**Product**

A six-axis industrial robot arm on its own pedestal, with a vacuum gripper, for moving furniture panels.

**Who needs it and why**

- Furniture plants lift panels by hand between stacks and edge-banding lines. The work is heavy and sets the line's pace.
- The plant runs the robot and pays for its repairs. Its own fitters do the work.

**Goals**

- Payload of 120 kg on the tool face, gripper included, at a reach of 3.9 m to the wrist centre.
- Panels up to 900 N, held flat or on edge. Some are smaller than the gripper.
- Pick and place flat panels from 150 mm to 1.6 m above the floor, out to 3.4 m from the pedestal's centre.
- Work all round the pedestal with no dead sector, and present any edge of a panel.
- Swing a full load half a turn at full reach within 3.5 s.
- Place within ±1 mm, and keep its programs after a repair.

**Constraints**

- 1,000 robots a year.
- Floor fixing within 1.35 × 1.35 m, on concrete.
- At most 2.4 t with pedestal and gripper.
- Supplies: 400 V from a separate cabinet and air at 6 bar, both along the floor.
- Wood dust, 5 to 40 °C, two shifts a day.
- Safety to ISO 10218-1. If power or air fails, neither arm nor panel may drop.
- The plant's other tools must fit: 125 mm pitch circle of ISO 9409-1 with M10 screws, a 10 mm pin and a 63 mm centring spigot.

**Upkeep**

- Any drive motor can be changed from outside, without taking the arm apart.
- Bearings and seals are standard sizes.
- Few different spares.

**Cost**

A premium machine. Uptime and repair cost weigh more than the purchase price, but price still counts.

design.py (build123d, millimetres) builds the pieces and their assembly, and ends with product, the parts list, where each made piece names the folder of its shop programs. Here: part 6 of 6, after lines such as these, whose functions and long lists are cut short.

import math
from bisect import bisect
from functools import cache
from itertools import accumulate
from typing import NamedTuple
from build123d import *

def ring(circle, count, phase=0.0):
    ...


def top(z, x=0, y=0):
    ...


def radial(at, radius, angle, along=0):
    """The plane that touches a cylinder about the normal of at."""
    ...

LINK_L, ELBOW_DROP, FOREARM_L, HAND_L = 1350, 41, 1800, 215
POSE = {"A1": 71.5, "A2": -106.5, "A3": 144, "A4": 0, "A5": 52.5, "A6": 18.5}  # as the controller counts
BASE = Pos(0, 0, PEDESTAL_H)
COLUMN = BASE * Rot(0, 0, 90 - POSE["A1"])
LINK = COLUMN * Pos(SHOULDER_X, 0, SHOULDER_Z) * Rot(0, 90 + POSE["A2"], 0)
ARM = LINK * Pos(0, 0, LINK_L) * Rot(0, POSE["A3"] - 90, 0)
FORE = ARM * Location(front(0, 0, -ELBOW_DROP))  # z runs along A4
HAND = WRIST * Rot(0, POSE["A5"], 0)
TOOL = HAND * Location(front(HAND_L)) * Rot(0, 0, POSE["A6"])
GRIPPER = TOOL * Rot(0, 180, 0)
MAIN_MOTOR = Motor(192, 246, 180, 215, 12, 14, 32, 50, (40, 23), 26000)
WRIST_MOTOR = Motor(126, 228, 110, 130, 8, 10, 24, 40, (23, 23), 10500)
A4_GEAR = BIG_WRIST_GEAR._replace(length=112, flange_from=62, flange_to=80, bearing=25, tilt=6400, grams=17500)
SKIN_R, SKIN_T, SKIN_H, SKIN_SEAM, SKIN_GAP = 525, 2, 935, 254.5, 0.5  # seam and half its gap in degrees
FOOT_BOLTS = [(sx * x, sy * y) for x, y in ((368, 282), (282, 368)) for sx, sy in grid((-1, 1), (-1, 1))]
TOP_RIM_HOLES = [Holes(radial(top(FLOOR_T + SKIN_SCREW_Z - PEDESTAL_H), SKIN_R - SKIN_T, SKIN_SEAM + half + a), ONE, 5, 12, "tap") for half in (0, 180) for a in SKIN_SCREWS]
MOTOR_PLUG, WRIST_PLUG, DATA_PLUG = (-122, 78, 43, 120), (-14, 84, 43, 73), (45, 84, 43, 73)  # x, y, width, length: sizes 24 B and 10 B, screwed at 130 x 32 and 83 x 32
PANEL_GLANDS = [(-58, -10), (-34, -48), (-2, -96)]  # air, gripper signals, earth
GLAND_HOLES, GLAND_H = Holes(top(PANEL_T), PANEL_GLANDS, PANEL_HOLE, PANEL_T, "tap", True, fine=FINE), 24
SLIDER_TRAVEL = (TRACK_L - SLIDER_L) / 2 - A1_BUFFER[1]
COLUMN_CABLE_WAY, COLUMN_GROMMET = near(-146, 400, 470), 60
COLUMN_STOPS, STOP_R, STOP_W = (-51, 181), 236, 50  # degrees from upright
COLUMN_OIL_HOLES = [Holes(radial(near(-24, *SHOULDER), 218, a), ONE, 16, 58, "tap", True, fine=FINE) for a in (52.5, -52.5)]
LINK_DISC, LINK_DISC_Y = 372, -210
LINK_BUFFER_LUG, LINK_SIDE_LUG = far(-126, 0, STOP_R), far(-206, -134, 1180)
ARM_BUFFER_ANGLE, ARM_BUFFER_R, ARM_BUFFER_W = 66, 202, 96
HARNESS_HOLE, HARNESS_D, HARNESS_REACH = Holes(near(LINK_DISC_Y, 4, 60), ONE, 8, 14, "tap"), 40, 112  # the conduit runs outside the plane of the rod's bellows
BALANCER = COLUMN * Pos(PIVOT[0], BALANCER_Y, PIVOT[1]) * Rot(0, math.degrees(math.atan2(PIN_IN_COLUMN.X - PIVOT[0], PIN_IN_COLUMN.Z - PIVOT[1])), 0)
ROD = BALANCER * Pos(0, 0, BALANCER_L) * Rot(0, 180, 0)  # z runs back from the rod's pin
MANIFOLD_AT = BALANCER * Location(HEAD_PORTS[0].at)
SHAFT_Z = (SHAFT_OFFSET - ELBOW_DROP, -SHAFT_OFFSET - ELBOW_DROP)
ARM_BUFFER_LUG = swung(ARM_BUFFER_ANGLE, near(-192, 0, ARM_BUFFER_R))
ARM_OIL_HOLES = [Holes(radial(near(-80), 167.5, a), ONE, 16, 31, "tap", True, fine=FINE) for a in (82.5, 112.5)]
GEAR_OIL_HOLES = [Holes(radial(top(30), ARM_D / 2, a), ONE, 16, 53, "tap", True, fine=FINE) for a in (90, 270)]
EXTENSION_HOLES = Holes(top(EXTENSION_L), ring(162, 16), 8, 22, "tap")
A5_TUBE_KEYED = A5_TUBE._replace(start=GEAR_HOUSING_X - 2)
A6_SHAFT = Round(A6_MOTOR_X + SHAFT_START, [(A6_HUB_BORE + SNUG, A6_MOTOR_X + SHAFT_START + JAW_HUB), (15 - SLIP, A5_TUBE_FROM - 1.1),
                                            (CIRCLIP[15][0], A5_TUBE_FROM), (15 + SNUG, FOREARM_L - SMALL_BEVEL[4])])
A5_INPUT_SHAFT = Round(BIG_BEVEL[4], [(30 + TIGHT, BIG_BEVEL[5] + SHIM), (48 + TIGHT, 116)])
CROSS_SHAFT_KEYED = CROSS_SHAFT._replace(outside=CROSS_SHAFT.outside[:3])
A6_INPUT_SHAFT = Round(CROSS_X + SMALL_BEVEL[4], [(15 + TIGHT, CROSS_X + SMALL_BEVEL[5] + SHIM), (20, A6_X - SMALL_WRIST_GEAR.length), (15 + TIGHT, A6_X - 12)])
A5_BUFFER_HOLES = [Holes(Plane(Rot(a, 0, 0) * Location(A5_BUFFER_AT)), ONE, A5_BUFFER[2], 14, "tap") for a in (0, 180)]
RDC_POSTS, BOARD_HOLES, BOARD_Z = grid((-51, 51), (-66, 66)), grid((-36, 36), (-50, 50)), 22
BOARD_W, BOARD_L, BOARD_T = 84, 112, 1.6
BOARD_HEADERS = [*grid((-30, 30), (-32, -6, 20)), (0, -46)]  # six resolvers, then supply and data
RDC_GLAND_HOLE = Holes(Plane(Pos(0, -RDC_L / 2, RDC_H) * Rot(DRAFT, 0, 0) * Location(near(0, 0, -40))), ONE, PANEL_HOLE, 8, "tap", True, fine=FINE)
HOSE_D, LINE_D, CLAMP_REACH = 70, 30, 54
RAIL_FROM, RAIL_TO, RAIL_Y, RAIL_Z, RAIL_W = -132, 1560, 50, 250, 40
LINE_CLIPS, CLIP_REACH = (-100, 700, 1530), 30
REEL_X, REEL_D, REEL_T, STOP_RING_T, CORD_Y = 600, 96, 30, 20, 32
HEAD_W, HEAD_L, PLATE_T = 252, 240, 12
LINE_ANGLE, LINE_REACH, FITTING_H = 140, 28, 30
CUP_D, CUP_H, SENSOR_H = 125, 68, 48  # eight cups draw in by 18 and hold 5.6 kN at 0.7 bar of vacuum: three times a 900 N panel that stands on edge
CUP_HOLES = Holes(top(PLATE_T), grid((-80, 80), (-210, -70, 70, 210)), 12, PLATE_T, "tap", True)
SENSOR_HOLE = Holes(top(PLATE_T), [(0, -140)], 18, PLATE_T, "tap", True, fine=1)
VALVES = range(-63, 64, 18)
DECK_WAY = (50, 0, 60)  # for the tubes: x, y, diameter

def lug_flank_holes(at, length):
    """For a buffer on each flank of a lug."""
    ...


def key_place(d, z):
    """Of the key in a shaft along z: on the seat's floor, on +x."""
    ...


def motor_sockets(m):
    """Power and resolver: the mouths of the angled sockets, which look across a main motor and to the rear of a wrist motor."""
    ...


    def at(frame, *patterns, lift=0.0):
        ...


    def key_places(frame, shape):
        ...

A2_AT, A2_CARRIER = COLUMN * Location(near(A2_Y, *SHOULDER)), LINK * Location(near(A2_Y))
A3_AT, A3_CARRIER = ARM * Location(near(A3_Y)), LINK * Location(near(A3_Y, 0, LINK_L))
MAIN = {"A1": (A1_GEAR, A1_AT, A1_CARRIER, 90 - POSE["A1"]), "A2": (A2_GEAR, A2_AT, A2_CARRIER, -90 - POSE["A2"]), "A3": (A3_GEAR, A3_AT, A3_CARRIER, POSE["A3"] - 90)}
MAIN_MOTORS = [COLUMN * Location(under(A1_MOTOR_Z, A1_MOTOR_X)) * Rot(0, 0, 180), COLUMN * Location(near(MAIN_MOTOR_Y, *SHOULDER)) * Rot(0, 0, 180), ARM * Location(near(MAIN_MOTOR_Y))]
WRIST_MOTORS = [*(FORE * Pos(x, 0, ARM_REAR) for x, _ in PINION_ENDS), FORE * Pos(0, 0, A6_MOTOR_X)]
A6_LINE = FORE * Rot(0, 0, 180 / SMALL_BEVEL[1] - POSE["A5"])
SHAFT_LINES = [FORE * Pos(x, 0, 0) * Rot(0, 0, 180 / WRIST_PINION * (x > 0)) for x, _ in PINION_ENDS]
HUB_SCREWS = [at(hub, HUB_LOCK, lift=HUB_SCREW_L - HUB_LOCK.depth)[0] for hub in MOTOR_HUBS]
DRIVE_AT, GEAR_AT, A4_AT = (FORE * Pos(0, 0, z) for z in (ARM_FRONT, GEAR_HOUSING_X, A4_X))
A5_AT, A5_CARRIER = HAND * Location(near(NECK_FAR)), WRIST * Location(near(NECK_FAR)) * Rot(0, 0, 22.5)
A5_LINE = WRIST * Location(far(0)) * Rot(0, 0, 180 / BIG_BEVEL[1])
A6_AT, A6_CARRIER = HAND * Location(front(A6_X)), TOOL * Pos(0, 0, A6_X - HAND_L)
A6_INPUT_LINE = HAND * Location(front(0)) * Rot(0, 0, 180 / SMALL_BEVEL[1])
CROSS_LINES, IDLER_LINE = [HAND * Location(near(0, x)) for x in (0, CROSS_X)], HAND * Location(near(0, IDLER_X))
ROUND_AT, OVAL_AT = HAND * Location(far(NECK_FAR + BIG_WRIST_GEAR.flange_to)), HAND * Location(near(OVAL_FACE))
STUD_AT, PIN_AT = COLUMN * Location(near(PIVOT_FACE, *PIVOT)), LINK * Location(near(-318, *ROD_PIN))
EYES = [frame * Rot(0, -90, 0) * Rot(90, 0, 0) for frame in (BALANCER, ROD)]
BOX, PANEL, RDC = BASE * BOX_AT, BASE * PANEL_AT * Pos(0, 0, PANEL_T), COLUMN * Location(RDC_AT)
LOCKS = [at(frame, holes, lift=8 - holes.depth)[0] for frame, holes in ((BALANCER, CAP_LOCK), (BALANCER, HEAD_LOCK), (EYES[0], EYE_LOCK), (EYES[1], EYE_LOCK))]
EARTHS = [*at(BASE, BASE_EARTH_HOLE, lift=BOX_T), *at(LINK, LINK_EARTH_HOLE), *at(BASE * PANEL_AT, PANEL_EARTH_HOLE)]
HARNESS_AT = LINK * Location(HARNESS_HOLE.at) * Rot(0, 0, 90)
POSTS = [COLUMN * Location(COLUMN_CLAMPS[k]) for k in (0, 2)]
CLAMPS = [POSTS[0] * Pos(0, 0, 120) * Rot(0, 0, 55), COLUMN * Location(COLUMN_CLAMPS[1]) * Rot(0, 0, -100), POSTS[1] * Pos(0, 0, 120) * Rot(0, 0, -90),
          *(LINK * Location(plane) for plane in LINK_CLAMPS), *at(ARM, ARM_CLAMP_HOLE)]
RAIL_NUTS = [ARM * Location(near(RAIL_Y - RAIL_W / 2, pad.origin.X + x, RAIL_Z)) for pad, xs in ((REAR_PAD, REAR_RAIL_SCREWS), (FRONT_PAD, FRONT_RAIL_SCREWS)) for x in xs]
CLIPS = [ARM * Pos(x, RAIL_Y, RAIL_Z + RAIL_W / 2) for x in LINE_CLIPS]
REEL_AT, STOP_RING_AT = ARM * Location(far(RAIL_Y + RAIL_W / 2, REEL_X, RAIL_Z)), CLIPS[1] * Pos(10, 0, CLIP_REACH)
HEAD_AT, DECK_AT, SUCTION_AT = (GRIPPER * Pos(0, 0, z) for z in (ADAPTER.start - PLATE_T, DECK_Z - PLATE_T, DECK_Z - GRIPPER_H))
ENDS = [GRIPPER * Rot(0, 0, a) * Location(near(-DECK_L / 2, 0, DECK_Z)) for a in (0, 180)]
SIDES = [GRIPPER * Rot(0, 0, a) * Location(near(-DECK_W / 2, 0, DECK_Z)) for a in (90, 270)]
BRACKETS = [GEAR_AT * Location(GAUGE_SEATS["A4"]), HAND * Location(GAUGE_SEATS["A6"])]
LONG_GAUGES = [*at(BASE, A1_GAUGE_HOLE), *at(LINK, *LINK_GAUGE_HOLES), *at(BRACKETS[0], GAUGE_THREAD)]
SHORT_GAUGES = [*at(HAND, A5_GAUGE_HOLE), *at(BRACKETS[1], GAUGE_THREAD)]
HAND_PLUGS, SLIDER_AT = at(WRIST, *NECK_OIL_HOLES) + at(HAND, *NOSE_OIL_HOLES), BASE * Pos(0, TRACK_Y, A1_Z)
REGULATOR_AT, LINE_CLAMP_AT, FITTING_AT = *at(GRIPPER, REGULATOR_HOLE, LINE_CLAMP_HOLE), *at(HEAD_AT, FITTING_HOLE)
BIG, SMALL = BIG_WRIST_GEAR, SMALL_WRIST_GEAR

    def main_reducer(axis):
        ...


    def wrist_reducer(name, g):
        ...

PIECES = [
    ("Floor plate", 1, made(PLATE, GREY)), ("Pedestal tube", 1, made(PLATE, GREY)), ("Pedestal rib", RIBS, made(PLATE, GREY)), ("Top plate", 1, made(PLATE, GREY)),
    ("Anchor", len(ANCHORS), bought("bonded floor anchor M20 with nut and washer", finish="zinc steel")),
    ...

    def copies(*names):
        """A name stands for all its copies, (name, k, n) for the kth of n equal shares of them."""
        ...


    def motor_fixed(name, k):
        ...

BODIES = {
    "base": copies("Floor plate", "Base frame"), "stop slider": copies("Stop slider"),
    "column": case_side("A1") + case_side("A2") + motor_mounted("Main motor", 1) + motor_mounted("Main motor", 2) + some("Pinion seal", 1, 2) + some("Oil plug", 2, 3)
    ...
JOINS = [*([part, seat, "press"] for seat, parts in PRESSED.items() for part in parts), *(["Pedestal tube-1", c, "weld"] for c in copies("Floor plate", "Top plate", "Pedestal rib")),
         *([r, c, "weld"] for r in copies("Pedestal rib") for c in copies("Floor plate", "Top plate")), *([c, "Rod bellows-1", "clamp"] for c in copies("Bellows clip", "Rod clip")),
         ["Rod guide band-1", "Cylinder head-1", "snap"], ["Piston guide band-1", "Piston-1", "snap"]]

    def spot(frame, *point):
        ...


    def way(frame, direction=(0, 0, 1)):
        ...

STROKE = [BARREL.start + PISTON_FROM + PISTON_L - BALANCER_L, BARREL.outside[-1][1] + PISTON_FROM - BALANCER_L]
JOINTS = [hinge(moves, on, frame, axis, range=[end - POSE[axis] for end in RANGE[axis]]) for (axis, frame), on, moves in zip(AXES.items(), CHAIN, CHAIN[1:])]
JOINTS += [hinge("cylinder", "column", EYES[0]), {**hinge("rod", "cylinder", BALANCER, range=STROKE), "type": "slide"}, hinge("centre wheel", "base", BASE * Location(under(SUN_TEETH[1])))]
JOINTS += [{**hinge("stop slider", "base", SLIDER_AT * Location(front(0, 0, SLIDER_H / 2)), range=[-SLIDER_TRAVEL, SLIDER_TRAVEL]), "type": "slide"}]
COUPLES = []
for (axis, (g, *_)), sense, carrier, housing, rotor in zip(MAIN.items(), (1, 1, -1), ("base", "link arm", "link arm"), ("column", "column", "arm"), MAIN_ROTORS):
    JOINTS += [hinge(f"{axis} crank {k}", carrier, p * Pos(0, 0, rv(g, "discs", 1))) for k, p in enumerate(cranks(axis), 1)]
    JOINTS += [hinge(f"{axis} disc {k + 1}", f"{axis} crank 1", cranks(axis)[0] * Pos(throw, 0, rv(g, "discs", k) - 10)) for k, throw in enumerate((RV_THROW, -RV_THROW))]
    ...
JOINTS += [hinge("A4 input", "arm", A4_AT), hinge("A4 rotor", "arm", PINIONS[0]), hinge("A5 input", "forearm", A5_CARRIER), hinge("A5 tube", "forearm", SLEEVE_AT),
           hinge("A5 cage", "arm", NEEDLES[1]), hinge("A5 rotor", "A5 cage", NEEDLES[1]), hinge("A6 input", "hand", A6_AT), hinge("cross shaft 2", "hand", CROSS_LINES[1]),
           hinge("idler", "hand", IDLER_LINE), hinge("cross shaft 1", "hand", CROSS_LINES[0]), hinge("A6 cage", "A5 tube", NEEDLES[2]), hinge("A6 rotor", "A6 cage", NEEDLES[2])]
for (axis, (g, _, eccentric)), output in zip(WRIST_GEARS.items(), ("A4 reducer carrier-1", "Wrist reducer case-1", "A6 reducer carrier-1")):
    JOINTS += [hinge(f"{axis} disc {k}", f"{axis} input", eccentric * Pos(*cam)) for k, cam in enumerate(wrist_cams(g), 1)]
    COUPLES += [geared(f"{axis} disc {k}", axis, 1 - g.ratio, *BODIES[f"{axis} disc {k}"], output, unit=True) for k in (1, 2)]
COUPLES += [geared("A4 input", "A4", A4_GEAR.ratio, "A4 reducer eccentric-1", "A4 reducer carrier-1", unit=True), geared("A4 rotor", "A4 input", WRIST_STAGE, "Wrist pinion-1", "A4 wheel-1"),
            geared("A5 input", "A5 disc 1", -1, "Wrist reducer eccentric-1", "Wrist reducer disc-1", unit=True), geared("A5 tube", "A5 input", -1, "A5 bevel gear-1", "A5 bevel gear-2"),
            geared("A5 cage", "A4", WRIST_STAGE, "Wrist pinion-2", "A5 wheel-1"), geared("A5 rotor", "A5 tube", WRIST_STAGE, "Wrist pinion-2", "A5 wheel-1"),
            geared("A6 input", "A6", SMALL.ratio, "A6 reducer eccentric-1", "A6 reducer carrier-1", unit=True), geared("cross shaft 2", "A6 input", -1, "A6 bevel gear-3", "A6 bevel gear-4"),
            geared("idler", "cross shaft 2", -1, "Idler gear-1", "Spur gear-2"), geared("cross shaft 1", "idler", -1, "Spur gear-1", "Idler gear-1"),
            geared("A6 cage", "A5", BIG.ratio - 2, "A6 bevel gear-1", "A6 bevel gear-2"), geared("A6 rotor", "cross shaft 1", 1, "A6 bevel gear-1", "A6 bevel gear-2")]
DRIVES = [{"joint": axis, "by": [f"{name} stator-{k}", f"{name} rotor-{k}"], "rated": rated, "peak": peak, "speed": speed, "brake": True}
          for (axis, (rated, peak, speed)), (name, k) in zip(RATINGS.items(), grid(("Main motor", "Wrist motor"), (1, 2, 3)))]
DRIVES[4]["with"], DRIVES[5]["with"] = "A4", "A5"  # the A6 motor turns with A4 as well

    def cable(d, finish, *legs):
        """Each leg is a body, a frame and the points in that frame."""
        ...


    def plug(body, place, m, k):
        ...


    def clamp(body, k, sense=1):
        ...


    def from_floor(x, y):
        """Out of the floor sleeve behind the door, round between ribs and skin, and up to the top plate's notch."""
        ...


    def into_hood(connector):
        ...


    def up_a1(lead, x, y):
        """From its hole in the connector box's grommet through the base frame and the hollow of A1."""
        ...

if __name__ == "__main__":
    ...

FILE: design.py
    def into_harness(y, z):
        return "column", COLUMN * Pos(0, y, z), (60, 110, 610), *HARNESS_MOUTH

    def u_turn(motor, k):
        return [(x, y, SHAFT_Z[motor] + 17 - 34 * k) for x, y in ((-390, 140), (-422, 110))]

    def from_junction(x, z):
        return "arm", ARM, (x, 88, z), (x, 118, z)

    def resolver_leg(x, z, header):
        """Through the resolver box's grommet to a header of the board."""
        return [("column", RDC * Location(RDC_GLAND_HOLE.at), (x, z, 55), (x, z, GLAND_H), (x, z, -10)), ("column", RDC, (*BOARD_HEADERS[header], BOARD_Z + 22), (*BOARD_HEADERS[header], BOARD_Z + BOARD_T))]

    def backward(*legs):
        return [(body, frame, *places[::-1]) for body, frame, *places in legs[::-1]]

    def down_column(shift):
        return "column", COLUMN * Pos(0, shift, 0), (-70, 215, 570), (-170, 212, 480), (-265, 160, 398)

    POWER, SIGNAL, EARTH, HOSE, AIR = "black rubber", "grey rubber", "green plastic", "black plastic", "#2d8fc4 plastic"
    FLOOR_SLEEVE, HARNESS_MOUTH = [(270, -420, 70), (330, -442, 68), (420, -440, 66), (520, -434, 66), (610, -432, 66), (740, -430, 36), (900, -430, 35)], [(130, 165, 590), (170, 168, 586)]

    WAY_X, WAY_Y, WAY_Z = COLUMN_CABLE_WAY.origin
    # Rails, all from the controller's own cabinet:
    #   six inverter outputs, 400 V: 80 A peak and 27 A steady each for A1 to A3, 20 A peak for A4 to A6; 24 V 10 A for the six brakes, which close without it;
    #   24 V 0.5 A for the resolver board; 24 V 2 A for the gripper; air at 6 bar. The cell's stop circuit cuts the inverters and the brake supply.
    # A1, A2: motor cable, motor socket, a lead each, which takes its brake's pair along. A3: motor socket, arm harness, junction box, a lead.
    # A4 to A6, and the supply of all brakes: wrist cable, wrist socket, then as A3. The motor socket bears 100 A, the M40 plugs 100 A at peak, the wrist socket 36 A, the M23 plugs 30 A.
    # Resolvers and winding sensors: A1 and A2 by their leads, A3 to A6 by the resolver harness, to J1 to J6 of the board; its J7 goes to the data socket.
    # Valves, ejector and panel sensor: signal cable and air line, hose, junction box, conduit on the rail, valve terminal, whose air loops through the regulator.
    # Each rail is fused in the cabinet. Earth: its own lead to the base frame and the panel; the harness takes it to the link arm and, by the motors, to column and arm.
    # The leads through A1 are torsion cable. They lie loose in the tube's grommets and twist over the 1.1 m from the box's grommet to the column: 170 degrees a metre.
    # Arm harness and resolver harness share a ribbed conduit from the column to the junction box, held by the column's grommet and the link's clamp. Its bow between them is 640 long, and swings clear of rod and link.
    # The hose's bows give 720 across A2 and 990 across A3, which need 660 and 920. The wrist's conduit slides in its guides, and its arch behind the motors pays out 0.7 m:
    # one whole turn of A4 and A6 together; the reel draws it back. The ranges are the bare robot's. The cell's limits are set to that turn for this gripper, as for any tool that is fed from outside.
    CABLES = [
        cable(HOSE_D, "dark grey plastic", ("base", Pos(0, 0, 0), *FLOOR_SLEEVE)),
        cable(26, POWER, *from_floor(-22, 0), ("base", PANEL, (MOTOR_PLUG[0], -150, 50), *into_hood(MOTOR_PLUG))),
        cable(16, POWER, *from_floor(2, -8), ("base", PANEL, (-96, -150, 78), (-44, -78, 88), *into_hood(WRIST_PLUG))),
        cable(12, SIGNAL, *from_floor(22, 0), ("base", PANEL, (-104, -150, 36), (-50, -112, 66), (20, -60, 68), *into_hood(DATA_PLUG))),
        *(cable(12, finish, *from_floor(14 * k, 22), ("base", PANEL, (14 * k - 112, -160, 20), (gx - 20, gy - 50, 66), (gx, gy, GLAND_H + 6), (gx, gy, -14)),
                *up_a1(k, 14 * k - 22, 24), ("column", COLUMN, (14 * k + 8, 42, 570))) for k, (finish, (gx, gy)) in enumerate(zip((POWER, SIGNAL), PANEL_GLANDS))),
        cable(10, EARTH, *from_floor(44, 22), ("base", PANEL, (-66, -168, 20), (-30, -132, 56), (*PANEL_GLANDS[2], GLAND_H + 4), (*PANEL_GLANDS[2], -20)),
              ("base", EARTHS[0], (-40, -52, 42), (22, -44, 18), (38, -16, 7), (20, 0, 4))),
        cable(4, EARTH, ("base", EARTHS[0], (20, 0, 4), (36, 2, 20)), ("base", EARTHS[2], (28, 0, 22), (10, 0, 2))),
        cable(4, EARTH, ("link arm", HARNESS_AT, (34, 6, HARNESS_REACH - 16)), ("link arm", EARTHS[1], (46, 28, 50), (38, 6, 12), (20, 0, 4))),
        cable(14, POWER, ("base", PANEL, (MOTOR_PLUG[0], 110, 0), (MOTOR_PLUG[0], 108, -20)), *up_a1(4, 14, 26), ("column", COLUMN, (16, 55, 572), (24, 105, 616)), plug("column", MAIN_MOTORS[0], MAIN_MOTOR, 0)),
        cable(14, POWER, ("base", PANEL, (MOTOR_PLUG[0], 84, 0), (MOTOR_PLUG[0], 82, -20)), *up_a1(5, 28, 8), ("column", COLUMN, (40, 70, 570), (130, 190, 555), (330, 255, 540), (560, 235, 478)),
              plug("column", MAIN_MOTORS[1], MAIN_MOTOR, 0)),
        cable(26, POWER, ("base", PANEL, (MOTOR_PLUG[0], 50, 0), (MOTOR_PLUG[0], 48, -20)), *up_a1(3, 0, -4), ("column", COLUMN, (12, 35, 596)), into_harness(0, -4)),
        cable(12, POWER, ("base", PANEL, (*WRIST_PLUG[:2], 0), (WRIST_PLUG[0], 80, -20), (-8, 20, -56)), *up_a1(3, 0, -4), ("column", COLUMN, (12, 35, 596)), into_harness(0, -4)),  # the wrist's cores, in the arm harness's sheath
        cable(HARNESS_D, HOSE, ("column", COLUMN, *HARNESS_MOUTH, (290, 120, 575), (WAY_X - 15, 10, 515), *((WAY_X, WAY_Y + y, WAY_Z) for y in (40, -16)), (WAY_X + 5, -246, 426), (474, -292, 374)),
              ("link arm", LINK, (-28, LINK_DISC_Y - HARNESS_REACH, -96), *((0, LINK_DISC_Y - HARNESS_REACH, z) for z in (40, 80)), (0, -305, 300), (0, -295, 900), (0, -272, 1130), (8, -285, 1210), (95, -352, 1280), (250, -335, 1275)),
              ("arm", ARM, (300, -190, 215), (296, -30, 175), (366, 38, 152), (406, 48, 150))),
        cable(7, SIGNAL, ("base", PANEL, (*DATA_PLUG[:2], 0), (*DATA_PLUG[:2], -20)), *up_a1(2, -30, -4), ("column", COLUMN, (-40, 40, 556)), down_column(0), *resolver_leg(-4, -4, 6)),
        cable(6, SIGNAL, *backward(plug("column", MAIN_MOTORS[0], MAIN_MOTOR, 1)), ("column", COLUMN, (60, 150, 680), (10, 205, 620)), down_column(9), *resolver_leg(4, -4, 0)),
        cable(6, SIGNAL, *backward(plug("column", MAIN_MOTORS[1], MAIN_MOTOR, 1)), ("column", COLUMN, (560, 262, 500), (330, 255, 585), (100, 240, 600)), down_column(18), *resolver_leg(4, 4, 1)),
        cable(8, SIGNAL, ("column", COLUMN * Pos(0, 0, 14), *HARNESS_MOUTH[::-1], (40, 205, 590)), down_column(27), resolver_leg(-4, 4, 2)[0]),
        *(cable(3, SIGNAL, ("column", RDC * Location(RDC_GLAND_HOLE.at), (-4, 4, -10), (-4, 4, -16)), resolver_leg(-4, 4, header)[1]) for header in (2, 3, 4, 5)),
        *(cable(d, finish, from_junction(420 + 16 * k, 115), ("arm", ARM, *bow), plug("arm", MAIN_MOTORS[2], MAIN_MOTOR, k))
          for k, (d, finish, *bow) in enumerate(((14, POWER, (385, 162, 117), (250, 205, 122)), (6, SIGNAL, (395, 150, 135), (250, 240, 118))))),
        *(cable(d, POWER, from_junction(420 + 16 * k, 180), ("arm", ARM * Pos(0, 12 * k, 0), (330, 150, 182), (0, 128, 185), (-250, 130, SHAFT_Z[0] + 70), *u_turn(0, k)),
                plug("arm", WRIST_MOTORS[0], WRIST_MOTOR, k)) for k, d in enumerate((10, 6))),
        *(cable(d, POWER, from_junction(420 + 16 * k, 150), ("arm", ARM * Pos(0, 12 * k, 0), (330, 150, 60), (180, 135, -130), (0, 112, -196), (-125, 95, -200), (-180, 90, -242), (-223, 90, -226), (-250, 112, -171), *u_turn(1, k)),
                plug("arm", WRIST_MOTORS[1], WRIST_MOTOR, k)) for k, d in enumerate((10, 6))),
        *(cable(d, POWER, from_junction(462 + 16 * k, 115), ("arm", ARM * Pos(12 * k - 6, 0, 0), (500, 170, 50), (535, 170, -25), (540, 126, -ELBOW_DROP), (542, 100, -ELBOW_DROP), (600, 68, -ELBOW_DROP)),
                plug("arm", WRIST_MOTORS[2], WRIST_MOTOR, k)) for k, d in enumerate((10, 6))),
        cable(HOSE_D, HOSE, ("column", COLUMN, (15, 42, 560), (20, 62, 650), (-5, 120, 722), (-50, 200, 725), (-135, 250, 685), (-238, 245, 625)), clamp("column", 0),
              ("column", COLUMN, (-392, 77, 530), (-420, -129, 488), (-375, -270, 477)), clamp("column", 1), ("column", COLUMN, (-134, -368, 452), (105, -374, 440)), clamp("column", 2), ("column", COLUMN, (446, -365, 414), (586, -362, 408)),
              ("link arm", LINK, (-67, -383, -94), (-4, -426, 34)), clamp("link arm", 3), ("link arm", LINK, (6, -446, 620)), clamp("link arm", 4),
              ("link arm", LINK, (41, -475, 1220), (155, -520, 1308), (295, -487, 1270), (380, -410, 1195)), ("arm", ARM, (434, -307, 204), (485, -187, 173)), clamp("arm", 5), ("arm", ARM, (492, 14, 154))),
        cable(LINE_D, HOSE, ("arm", ARM, (470, 88, 170), (465, 150, 165), (340, 170, -40), (60, 140, -134), (-250, 118, -122), (-410, 96, -128), (-496, 62, -100), (-528, 50, -25), (-509, 50, 98), (-392, 50, 229), (-260, 50, 278)),
              *(("arm", clip, (-20, 0, CLIP_REACH), (20, 0, CLIP_REACH)) for clip in CLIPS), ("arm", ARM, (1742, 50, 300), (1895, 50, 323), (1980, 50, 290), (1995, 60, 205)),
              ("hand", HAND, (-34, 104, 228), (-14, 166, 140), (60, 170, 10), (160, 124, -54)), ("gripper", LINE_CLAMP_AT, (-14, 0, LINE_REACH), (12, 0, LINE_REACH)), ("gripper", FITTING_AT, (0, 0, 8))),
        cable(2, "steel", ("arm", REEL_AT, (REEL_D / 3, -REEL_D / 2, CORD_Y - RAIL_W / 2)), ("arm", STOP_RING_AT, (0, CORD_Y, 0), (STOP_RING_T, CORD_Y, 0))),
        *(cable(d, finish, ("gripper", FITTING_AT, (x, 0, 8), (x, 0, -25)), ("gripper", DECK_AT, (port, 81, PLATE_T + 45), (port, 81, PLATE_T + 20))) for d, finish, x, port in ((8, AIR, -4, -96), (6, SIGNAL, 4, -82))),
        *(cable(8, AIR, ("gripper", REGULATOR_AT, (25, 10 * s, 30), (45, 10 * s, 40)), ("gripper", GRIPPER * Pos(0, 0, 6 * s), (-90, -142, -135), (-136, -124, -165), (-138, -50, -180), (-102, -22, -182))) for s in (-1, 1)),
        *(cable(8, AIR, ("gripper", DECK_AT, (-18, valve, 60), (20, 0.75 * valve, 62), (DECK_WAY[0] + wx, wy, 28), (DECK_WAY[0] + wx, wy, -6)), ("gripper", SUCTION_AT, (0.75 * x + 10, 0.7 * y, 120 + 4 * k), (x, y, 55), (x, y, 22)))
          for k, (valve, (x, y), (wx, wy)) in enumerate(zip(VALVES, CUP_HOLES.spots, ring(42, len(VALVES), 250)))),
        *(cable(8, AIR, ("gripper", DECK_AT, (-102, 33 * s, 60), (-135, 50 * s, 66), (-130, 90 * s, 95), (-40, 90 * s, 105), (35, 35 * s, 80), (46, 5 * s, 28), (46, 5 * s, -6)),
                ("gripper", SUCTION_AT, (5, 75 + 12 * s, 120), (0, 80 + 12 * s, 84))) for s in (-1, 1)),  # air to the ejector, and its vacuum back to the valves
        cable(4, POWER, ("gripper", DECK_AT, (-15, 70, 24), (30, 50, 52), (56, 0, 28), (56, 0, -6)), ("gripper", SUCTION_AT, (5, -110, 100), (*SENSOR_HOLE.spots[0], PLATE_T + SENSOR_H))),
    ]

    # ------------------------------------------------------------ order of assembly

    def put(parts, frame=None, travel=0, sense=1):
        """The parts come along the frame's z, or against it."""
        names = parts if isinstance(parts, list) else [parts] if parts[0] == "@" else copies(parts)
        return {"put": names, **({"from": way(frame, (0, 0, sense)), "travel": travel} if frame else {})}

    def each(name, places, travel, first=1, sense=1):
        return [put([f"{name}-{k}"], place, travel, sense) for k, place in enumerate(places, first)]

    def bring(copy, frame, *moves):
        return {"put": [copy], "path": [way(frame, move) for move in moves]}

    def group(name, frame, travel, sense, *steps):
        return [{"group": name, "steps": list(steps)}, put("@" + name, frame, travel, sense)]

    def rings(name, k=1):
        return [f"{name} inner-{k}", f"{name} outer-{k}"]

    def reducer_steps(axis):
        return [put(copies(*(name for name, *_ in main_reducer(axis)[:-1]))), put(f"{axis} O-ring", MAIN[axis][1], 90, -1)]

    def wrist_reducer_steps(name, g, frame):
        return [put(copies(*(part for part, *_ in wrist_reducer(f"{name} reducer", g)))), put(f"{name} O-ring", frame, 40, -1)]

    def motor_steps(name, m, k, place, travel, *fittings):
        return [*group(f"{name} {k}", place, travel, -1, put(motor_fixed(name, k) + [f"{name} rotor-{k}"]), *fittings), put((f"{name} screw", k, 3), place, 300, -1),
                *(put((f"{name} {part}", k, 3), place * Location(socket), 20) for part, socket in zip(("plug", "resolver plug"), motor_sockets(m)))]

    def main_motor_steps(k):
        return motor_steps("Main motor", MAIN_MOTOR, k, MAIN_MOTORS[k - 1], 360, put(f"A{k} pinion", MAIN_MOTORS[k - 1], 60), put([f"Sealing washer-{k}"], MAIN_MOTORS[k - 1], 10),
                           put(f"A{k} pinion screw", MAIN_MOTORS[k - 1], 130))

    def wrist_motor_steps(k):
        return motor_steps("Wrist motor", WRIST_MOTOR, k, FORE, 80, put([f"Motor hub-{k}"], FORE, 40), put([f"Hub screw-{k}"], HUB_SCREWS[k - 1], 20), put([f"Coupling spider-{k}"], FORE, 20))

    def quill_steps(k):
        line = CROSS_LINES[k - 1]
        inner_key, outer_key = key_places(line, CROSS_SHAFT_KEYED)
        shaft = group(f"cross shaft {k}", line, 70, -1, put(("Cross shaft", k, 2)), put([f"A6 shim-{k + 1}"], line, 20, -1), put([f"A6 key-{2 * k}"], inner_key, 10), put([f"A6 bevel gear-{k + 1}"], line, 20, -1))
        return [*group(f"quill {k}", line, 110, 1, put(("Quill", k, 2)), put(rings("Cross bearing", 2 * k - 1), line, 15, -1), put(rings("Cross bearing", 2 * k), line, 15), *shaft,
                       put(("Spur spacer", k, 2), line, 25), put([f"A6 key-{2 * k + 1}"], outer_key, 40)), put(("Quill screw", k, 2), line, 70)]

    def shaft_steps(k):
        """Bearing, hub and sleeve are pressed on at the bench. The shaft goes in from behind, and is held outward while sleeve and bearing pass the A3 pinion."""
        steps = [put(f"A{k + 3} connecting shaft"), put(rings("Steady bearing", k), FORE, 530, -1), put(("Shaft key", k, 2), SHAFT_LINES[k - 1] * key_place(20, 0), 10),
                 put([f"Shaft hub-{k}"], FORE, 40, -1), put([f"Pinion coupling-{k}"], FORE, 40)]
        out = (-1) ** k
        return [{"group": f"shaft {k}", "steps": steps}, bring(f"@shaft {k}", FORE, (0, 0, -300), (6 * out, 0, 0), (0, 0, -120), (-3 * out, 0, 0), (0, 0, -780))]

    def bracket_steps(name, k):
        return [put(parts, BRACKETS[k - 1], 30) for parts in (("Gauge dowel", k, 2), name, ("Gauge bracket screw", k, 2))]

    pedestal = [put("Floor plate"), put("Pedestal tube", BASE, 50), put("Pedestal rib", BASE, 900), put("Top plate", BASE, 50), put(copies("Foot pin", "Diamond pin"), BASE, 40),
                *(put(name, Location(radial(top(0), 0, SKIN_SEAM + turned)), 80) for name, turned in (("Notched skin", 90), ("Plain skin", 270))), *each("Skin screw", at(BASE, *TOP_RIM_HOLES), 20), put("Anchor", BASE, 1000)]
    lower = group(
        "base and column", BASE, 60, 1, put("Rotating column"), put(["Pinion seal-1"], BASE, 200, -1), put(["Pinion seal-2"], A2_AT, 200),
        *group("A1 gear unit", BASE, 230, -1, *reducer_steps("A1"), put(["Oil plug-1"], BASE, 30, -1),
               *group("cable tube", BASE, 300, -1, put("Cable tube"), put("Tube O-ring", BASE, 280), put(["Tube grommet-1"], BASE, 20, -1)), put("Tube screw", BASE, 30, -1),
               *group("centre wheel", BASE, 150, 1, put("Centre wheel"), put(rings("Centre bearing", 1), BASE, 20, -1), put("Centre spacer", BASE, 60), put(rings("Centre bearing", 2), BASE, 20)), put("Tube circlip", BASE, 90)),
        *(put(name, BASE, 90, -1) for name in ("A1 case screw", "Stop finger", "Finger screw")),
        *group("base frame", BASE, 140, -1, put("Base frame"), *(bring(f"A1 buffer-{k}", BASE, (x, 0, 0), (0, 0, 100)) for k, x in ((1, 15), (2, -15))),
               *(put(name, BASE, 110) for name in ("Stop slider", "Stop cover", "Stop cover screw"))), put("A1 output screw", BASE, 270, -1))
    column = [*(bring(c, BASE, (0, 0, lift), (2 * x, 2 * y, 0)) for name, lift in (("Foot washer", 10), ("Foot bolt", 80)) for c, (x, y) in zip(copies(name), FOOT_BOLTS)),
              put("Tube seal", BASE, 250), put(["Tube grommet-2"], BASE, 250), put("Filler plug", BASE, 320), *main_motor_steps(1),
              *group("A2 gear unit", A2_AT, 200, 1, *reducer_steps("A2"), put(["Bore cap-1"], A2_AT, 20)), put("A2 case screw", A2_AT, 100),
              *main_motor_steps(2), put("Pivot stud", STUD_AT, 80), *each("Oil plug", at(COLUMN, *COLUMN_OIL_HOLES), 30, 2), *each("Long mastering gauge", LONG_GAUGES[:1], 40), put("Column grommet", A2_AT, 20),
              *(put(name, RDC, travel) for name, travel in (("Resolver box", 10), ("Resolver box screw", 115), ("Resolver board", 80), ("Board screw", 90), ("Resolver lid", 10), ("Lid screw", 15))),
              put("Resolver gland", RDC * Location(RDC_GLAND_HOLE.at), 20)]
    link_arm = [*group("link arm", A2_AT, 120, 1, put("Link arm"), *each("Buffer", at(LINK, *lug_flank_holes(LINK_BUFFER_LUG, STOP_W)), 20), *each("Long mastering gauge", LONG_GAUGES[1:3], 70, 2)),
                put("A2 output screw", A2_AT, 240), *(put([c], A2_AT, 200) for c in ("Harness clip-1", "Earth lug-2", "Earth screw-2"))]
    piston = group("piston", ROD, 45, 1, put("Piston"), put("Back-up ring", ROD, 15, -1), put("Rod end seal", ROD, 15, -1), put("Piston seal", ROD, 30), put("Piston guide band", ROD, 30))
    balancer = [
        {"group": "balancer", "steps": [
            put("Cylinder barrel"), *group("rod", BALANCER, 320, 1, put("Piston rod"), *piston),
            *group("head", BALANCER, 260, 1, put("Cylinder head"), *(put(name, BALANCER, 50) for name in ("Rod guide band", "Rod step seal", "Rod seal", "Rod wiper")), put("Barrel seal", BALANCER, 45, -1),
                   *group("manifold", MANIFOLD_AT, 30, 1, put("Manifold"), put("Manifold nut", MANIFOLD_AT, 30, -1))),
            *(put(name, BALANCER, 200) for name in ("Rod bellows", "Bellows clip", "Rod clip")), put("Cylinder cap", BALANCER, 30, -1),
            *each("Balancer eye", (BALANCER, ROD), 30, sense=-1), *(put(rings("Eye bearing", k), STUD_AT, 50) for k in (1, 2)),
            put("Pressure gauge", STUD_AT, 30), put("Filling valve", MANIFOLD_AT, 30, -1), *each("Lock screw", LOCKS, 20)]},
        {**put("@balancer", STUD_AT, 300), "turn": {"at": spot(STUD_AT), "axis": way(STUD_AT), "angle": -12}},
        put("Rod pin", PIN_AT, 130), put("Rod pin screw", PIN_AT, 150), put("Pivot retainer", STUD_AT, 20), put("Retainer screw", STUD_AT, 30), bring("Accumulator-1", BALANCER, (0, 0, -20), (0, -200, 0))]
    arm = [*group("arm", A3_AT, 100, -1, put("Arm housing"), put(["Pinion seal-3"], A3_AT, 160), *group("A3 gear unit", A3_AT, 140, 1, *reducer_steps("A3"), put(["Bore cap-2"], A3_AT, 20)), put("A3 case screw", A3_AT, 90),
                  *each("Buffer", at(ARM, *lug_flank_holes(ARM_BUFFER_LUG, ARM_BUFFER_W)), 20, 3), *each("Oil plug", at(ARM, *ARM_OIL_HOLES), 30, 4), put("Arm grommet", A3_AT, 20, -1)),
           put("A3 output screw", A3_AT, 150), *main_motor_steps(3)]
    # The rear bearing is pressed onto the bare A5 tube by its inner ring, and into the sleeve by its outer ring. The front one goes in last, under a ram that bears on both rings.
    neck = group(
        "neck", FORE, 660, 1, put("Wrist neck"), *each("Hand oil plug", HAND_PLUGS[:2], 20),
        *group("sleeve", FORE, 220, -1, put("Bearing sleeve"), put("Sleeve seal", FORE, 30, -1),
               *group("A5 tube", FORE, 260, -1, put("A5 tube"), put(["A5 tube circlip-2"], FORE, 200), put(rings("Tube bearing", 1), FORE, 200),
                      *(put([f"Needle cup-{k}", f"Needle cage-{k}"], FORE, 160) for k in (4, 3))),
               put(rings("Tube bearing", 2), FORE, 50), put(["A5 shim-1"], FORE, 40), put(["A5 key-2"], key_places(FORE, A5_TUBE_KEYED)[1], 30), put(["A5 bevel gear-1"], FORE, 40),
               *group("A6 shaft", FORE, 840, 1, put("A6 shaft"), *(put([c], FORE, 30) for c in ("Thrust washer-1", "Thrust bearing-1", "Thrust washer-2", "A6 shim-1")),
                      put(["A6 key-1"], key_places(A6_LINE, A6_SHAFT)[1], 10), put(["A6 bevel gear-1"], FORE, 30)),
               put(rings("Shaft bearing"), FORE, 60, -1), put("A6 shaft circlip", FORE, 60, -1)), put("Sleeve screw", FORE, 30, -1))
    # Each pinion is pressed into its front bearing while a tube, through the empty rear seat, backs the inner ring. The rear bearing follows, under a ram that bears on both rings.
    wrist_drive = group(
        "wrist drive", FORE, 150, -1, put("Drive housing"), *(put(rings("Pinion bearing", k), FORE, 60) for k in (2, 4)), put("Wrist pinion seal", FORE, 20), put("Coupling seal", FORE, 40),
        put("Wrist pinion", FORE, 110), *(put(rings("Pinion bearing", k), FORE, 60, -1) for k in (1, 3)), put("Pinion circlip", FORE, 40, -1),
        put(["Wrist dowel-1", "Wrist diamond pin-1"], FORE, 20, -1), put(["Wrist dowel-2", "Wrist diamond pin-2"], FORE, 20))
    # The A5 tube passes the extension's seal bare, with a fitting sleeve over keyseat and groove; its rear circlip, key and wheel follow from behind.
    # The A6 motor's leads are plugged in while the wrist stands 300 out of the arm, and are drawn back through the grommet as it goes home.
    wrist = [
        *group("wrist", FORE, 320, 1, put("Gear housing"), *(put([f"Needle cup-{k}", f"Needle cage-{k}"], FORE, 80, -1) for k in (1, 2)),
               *group("A4 gear unit", FORE, 90, 1, *wrist_reducer_steps("A4", A4_GEAR, FORE),
                      *group("A4 wheel", FORE, 60, -1, put("A4 wheel"), put(["Eccentric key-1"], FORE * key_place(48, 0), 50))),
               put("A4 case screw", FORE, 110), put("Pilot O-ring", FORE, 20), *group("extension", FORE, 20, 1, put("Wrist extension"), put("Extension seal", FORE, 20, -1)),
               put("A4 output washer", FORE, 400), put("A4 output screw", FORE, 430), *neck,
               *(bring(c, FORE, (0, 0, 45), (x, y, 0)) for c, (x, y) in zip(copies("Neck screw"), EXTENSION_HOLES.spots)),
               put(["A5 tube circlip-1"], FORE, 110, -1), bring("A5 key-1", FORE, (6, 0, 0), (0, 0, -110)),
               *group("A5 wheel", FORE, 110, -1, put("A5 wheel"), put(rings("Wheel bearing"), FORE, 20, -1)), *wrist_drive, put("Tie screw", FORE, 100, -1),
               bring("A6 hub key-1", A6_LINE, (6, 0, 0), (0, 0, -100)), *(put(name, FORE, 100, -1) for name in ("A6 shaft hub", "Motor spacer", "Spacer screw")),
               *wrist_motor_steps(3), *each("Oil plug", at(GEAR_AT, *GEAR_OIL_HOLES), 30, 6)),
        put("Wrist bolt", FORE, 960), *shaft_steps(1), *shaft_steps(2), *wrist_motor_steps(1), *wrist_motor_steps(2),
        *bracket_steps("Long gauge bracket", 1), *each("Long mastering gauge", LONG_GAUGES[3:], 40, 4)]
    hand = [
        *group("swing frame", A6_AT, 240, 1, put("Swing frame"), put(rings("Cheek bearing"), ROUND_AT, 180), put("Cheek seal", ROUND_AT, 180), put("Idler pin", OVAL_AT, 50), *each("Hand oil plug", HAND_PLUGS[2:], 20, 3),
               *each("A5 buffer", at(HAND, *A5_BUFFER_HOLES), 20)),
        *quill_steps(1),
        *group("A5 gear unit", ROUND_AT, 80, 1, *wrist_reducer_steps("Wrist", BIG, A5_AT),
               *group("A5 input", A5_AT, 80, 1, put("A5 input shaft"), put(["A5 shim-2"], A5_AT, 40), put(["A5 key-3", "Eccentric key-2"], key_places(A5_LINE, A5_INPUT_SHAFT)[0], 30), put(["A5 bevel gear-2"], A5_AT, 40))),
        put("A5 output screw", ROUND_AT, 100), put("Round cover", ROUND_AT, 60), put("A5 case washer", ROUND_AT, 30), put("A5 case screw", ROUND_AT, 90),
        *quill_steps(2), put("Spur gear", OVAL_AT, 30), put("Spur circlip", OVAL_AT, 20),
        *group("idler", OVAL_AT, 40, 1, put("Idler gear"), put(rings("Idler bearing"), OVAL_AT, 20, -1), put("Idler circlip", OVAL_AT, 10, -1)), put("Idler pin circlip", OVAL_AT, 20),
        put("Oval cover", OVAL_AT, 20), put("Oval cover screw", OVAL_AT, 30),
        *group("A6 gear unit", A6_AT, 70, 1, *wrist_reducer_steps("A6", SMALL, A6_AT),
               *group("A6 input", A6_AT, 50, -1, put("A6 input shaft"), put(["A6 shim-4"], A6_AT, 30, -1), *each("A6 key", key_places(A6_INPUT_LINE, A6_INPUT_SHAFT), 10, 6), put(["A6 bevel gear-4"], A6_AT, 30, -1))),
        put("A6 case screw", A6_AT, 50), put("Flange O-ring", A6_AT, 20), put("Tool flange", A6_AT, 20), put("A6 output screw", A6_AT, 40), *bracket_steps("Gauge bracket", 2), *each("Short mastering gauge", SHORT_GAUGES, 90)]
    gripper = [put("Tool pin", TOOL, 20), put("Gripper adapter", TOOL, 20), put("Adapter screw", TOOL, 120), put("Air regulator", REGULATOR_AT, 20), put("Line clamp", LINE_CLAMP_AT, 20),
               *group("gripper head", TOOL, 20, 1, put("Head plate"), put("Conduit fitting", GRIPPER, 20), put("Gripper wall", TOOL, 20), put("Upper wall screw", GRIPPER, 30)), put("Head plate screw", TOOL, 170),
               *group("deck", TOOL, 90, 1, put("Deck plate"), put("Deck grommet", GRIPPER, 20), put("Valve terminal", GRIPPER, 20), put("Valve screw", GRIPPER, 90)), put("Lower wall screw", TOOL, 30),
               *each("End plate", ENDS, 20), *group("suction plate", TOOL, 160, 1, put("Suction plate"), put("Guard strip", TOOL, 20), put("Guard screw", GRIPPER, 30),
                                                    put("Ejector", GRIPPER, 20), put("Ejector screw", GRIPPER, 100), put("Suction cup", TOOL, 30), put("Panel sensor", GRIPPER, 50)),
               *(put(("End screw", k, 2), ENDS[k - 1], 30) for k in (1, 2)), put("Fence plate", ENDS[0], 20), put("Fence screw", ENDS[0], 30),
               *each("Side cover", SIDES, 20), *(put(("Side cover screw", k, 2), SIDES[k - 1], 20) for k in (1, 2))]
    dressing = [*each("Clamp post", POSTS, 20), *each("Hose clamp", CLAMPS, 20), put("Junction box", ARM, 120), put("Junction screw", ARM, 120),
                put("Rear bracket", ARM, 20), put("Front bracket", ARM, 20), put("Bracket screw", ARM, 30),
                *group("rail", RAIL_NUTS[0], 30, -1, put("Hose rail"), put("Slot nut", FORE, 1700), put("Line clip", ARM, 20), put("Spring reel", REEL_AT, 20)),
                put("Rail screw", RAIL_NUTS[0], 30), put("Stop ring", ARM, 50),
                *group("connector box", BOX, 30, 1, put("Connector box"), put("Clinch nut", BOX, 10, -1), put("Entry grommet", BOX, 110)),
                put("Box screw", BOX, 120), put(["Earth lug-1"], BOX, 120), put(["Earth screw-1"], BOX, 120), put("Panel gasket", BOX, 20),
                *group("panel", BOX, 30, 1, put("Connector panel"), *(put(copies(f"{name} socket", f"{name} cable plug"), BOX, 20) for name in ("Motor", "Wrist", "Data")),
                       put("Socket screw", BOX, 30), put("Blanking cap", BOX, 20), put("Panel gland", BOX, 20), put("Panel earth lug", BOX, 20, -1), put("Panel earth screw", BOX, 20, -1)), put("Panel screw", BOX, 20)]
    ORDER = pedestal + lower + column + link_arm + balancer + arm + wrist + hand + gripper + dressing

    product = {
        "name": "Six-axis shelf robot, 120 kg at 3.9 m, on a pedestal, with a vacuum panel gripper",
        "yearly": 1000,
        "pieces": {name: kind if "bought" in kind else {"folder": name.lower().replace(" ", "_"), **kind} for name, _, kind in PIECES},
        "bodies": BODIES,
        "joins": JOINS,
        "joints": JOINTS,
        "loops": [{"between": ["rod", "link arm"], "at": spot(EYES[1]), "axis": way(EYES[1])}],
        "stops": [{"joint": "rod", "at": STROKE[0], "between": ["Piston-1", "Cylinder cap-1"]}, {"joint": "rod", "at": STROKE[1], "between": ["Piston-1", "Cylinder head-1"]},
                  *({"joint": "stop slider", "at": end, "between": ["Stop slider-1", c]} for end, c in zip((-SLIDER_TRAVEL, SLIDER_TRAVEL), copies("A1 buffer")))],
        "followers": [{"joint": "stop slider", "between": ["Stop slider-1", "Stop finger-1"], "pushed": True}],
        "slings": [["Rod bellows-1", "cylinder", "rod"]],
        "couples": COUPLES,
        "drives": DRIVES,
        "tools": [{"on": "Tool flange-1", "at": spot(TOOL), "payload_kg": 120}],
        "cables": CABLES,
        "order": ORDER,
        "show": [{"move": {"A2": 22, "A3": -14, "A5": -8}, "seconds": 1},
                 {"move": {"A2": 12, "A3": -42, "A5": 30}, "seconds": 0.8},
                 {"move": {"A1": -95, "A4": 90, "A5": 0}, "seconds": 1.6},
                 {"move": {"A1": -190, "A4": 0, "A5": 30, "A6": 90}, "seconds": 1.6},
                 {"move": {"A2": 62, "A3": -66, "A5": 4}, "seconds": 1},
                 {"move": dict.fromkeys(POSE, 0), "seconds": 2.4}],
        "stands": False,
        "mounted": copies("Floor plate", "Anchor"),
        "spec": {"grams": 2115000,
                 "volts": 400, "loads": [{"in": "Cylinder barrel-1", "bar": 220}, {"on": "Suction plate-1", "newtons": 900}]},
    }
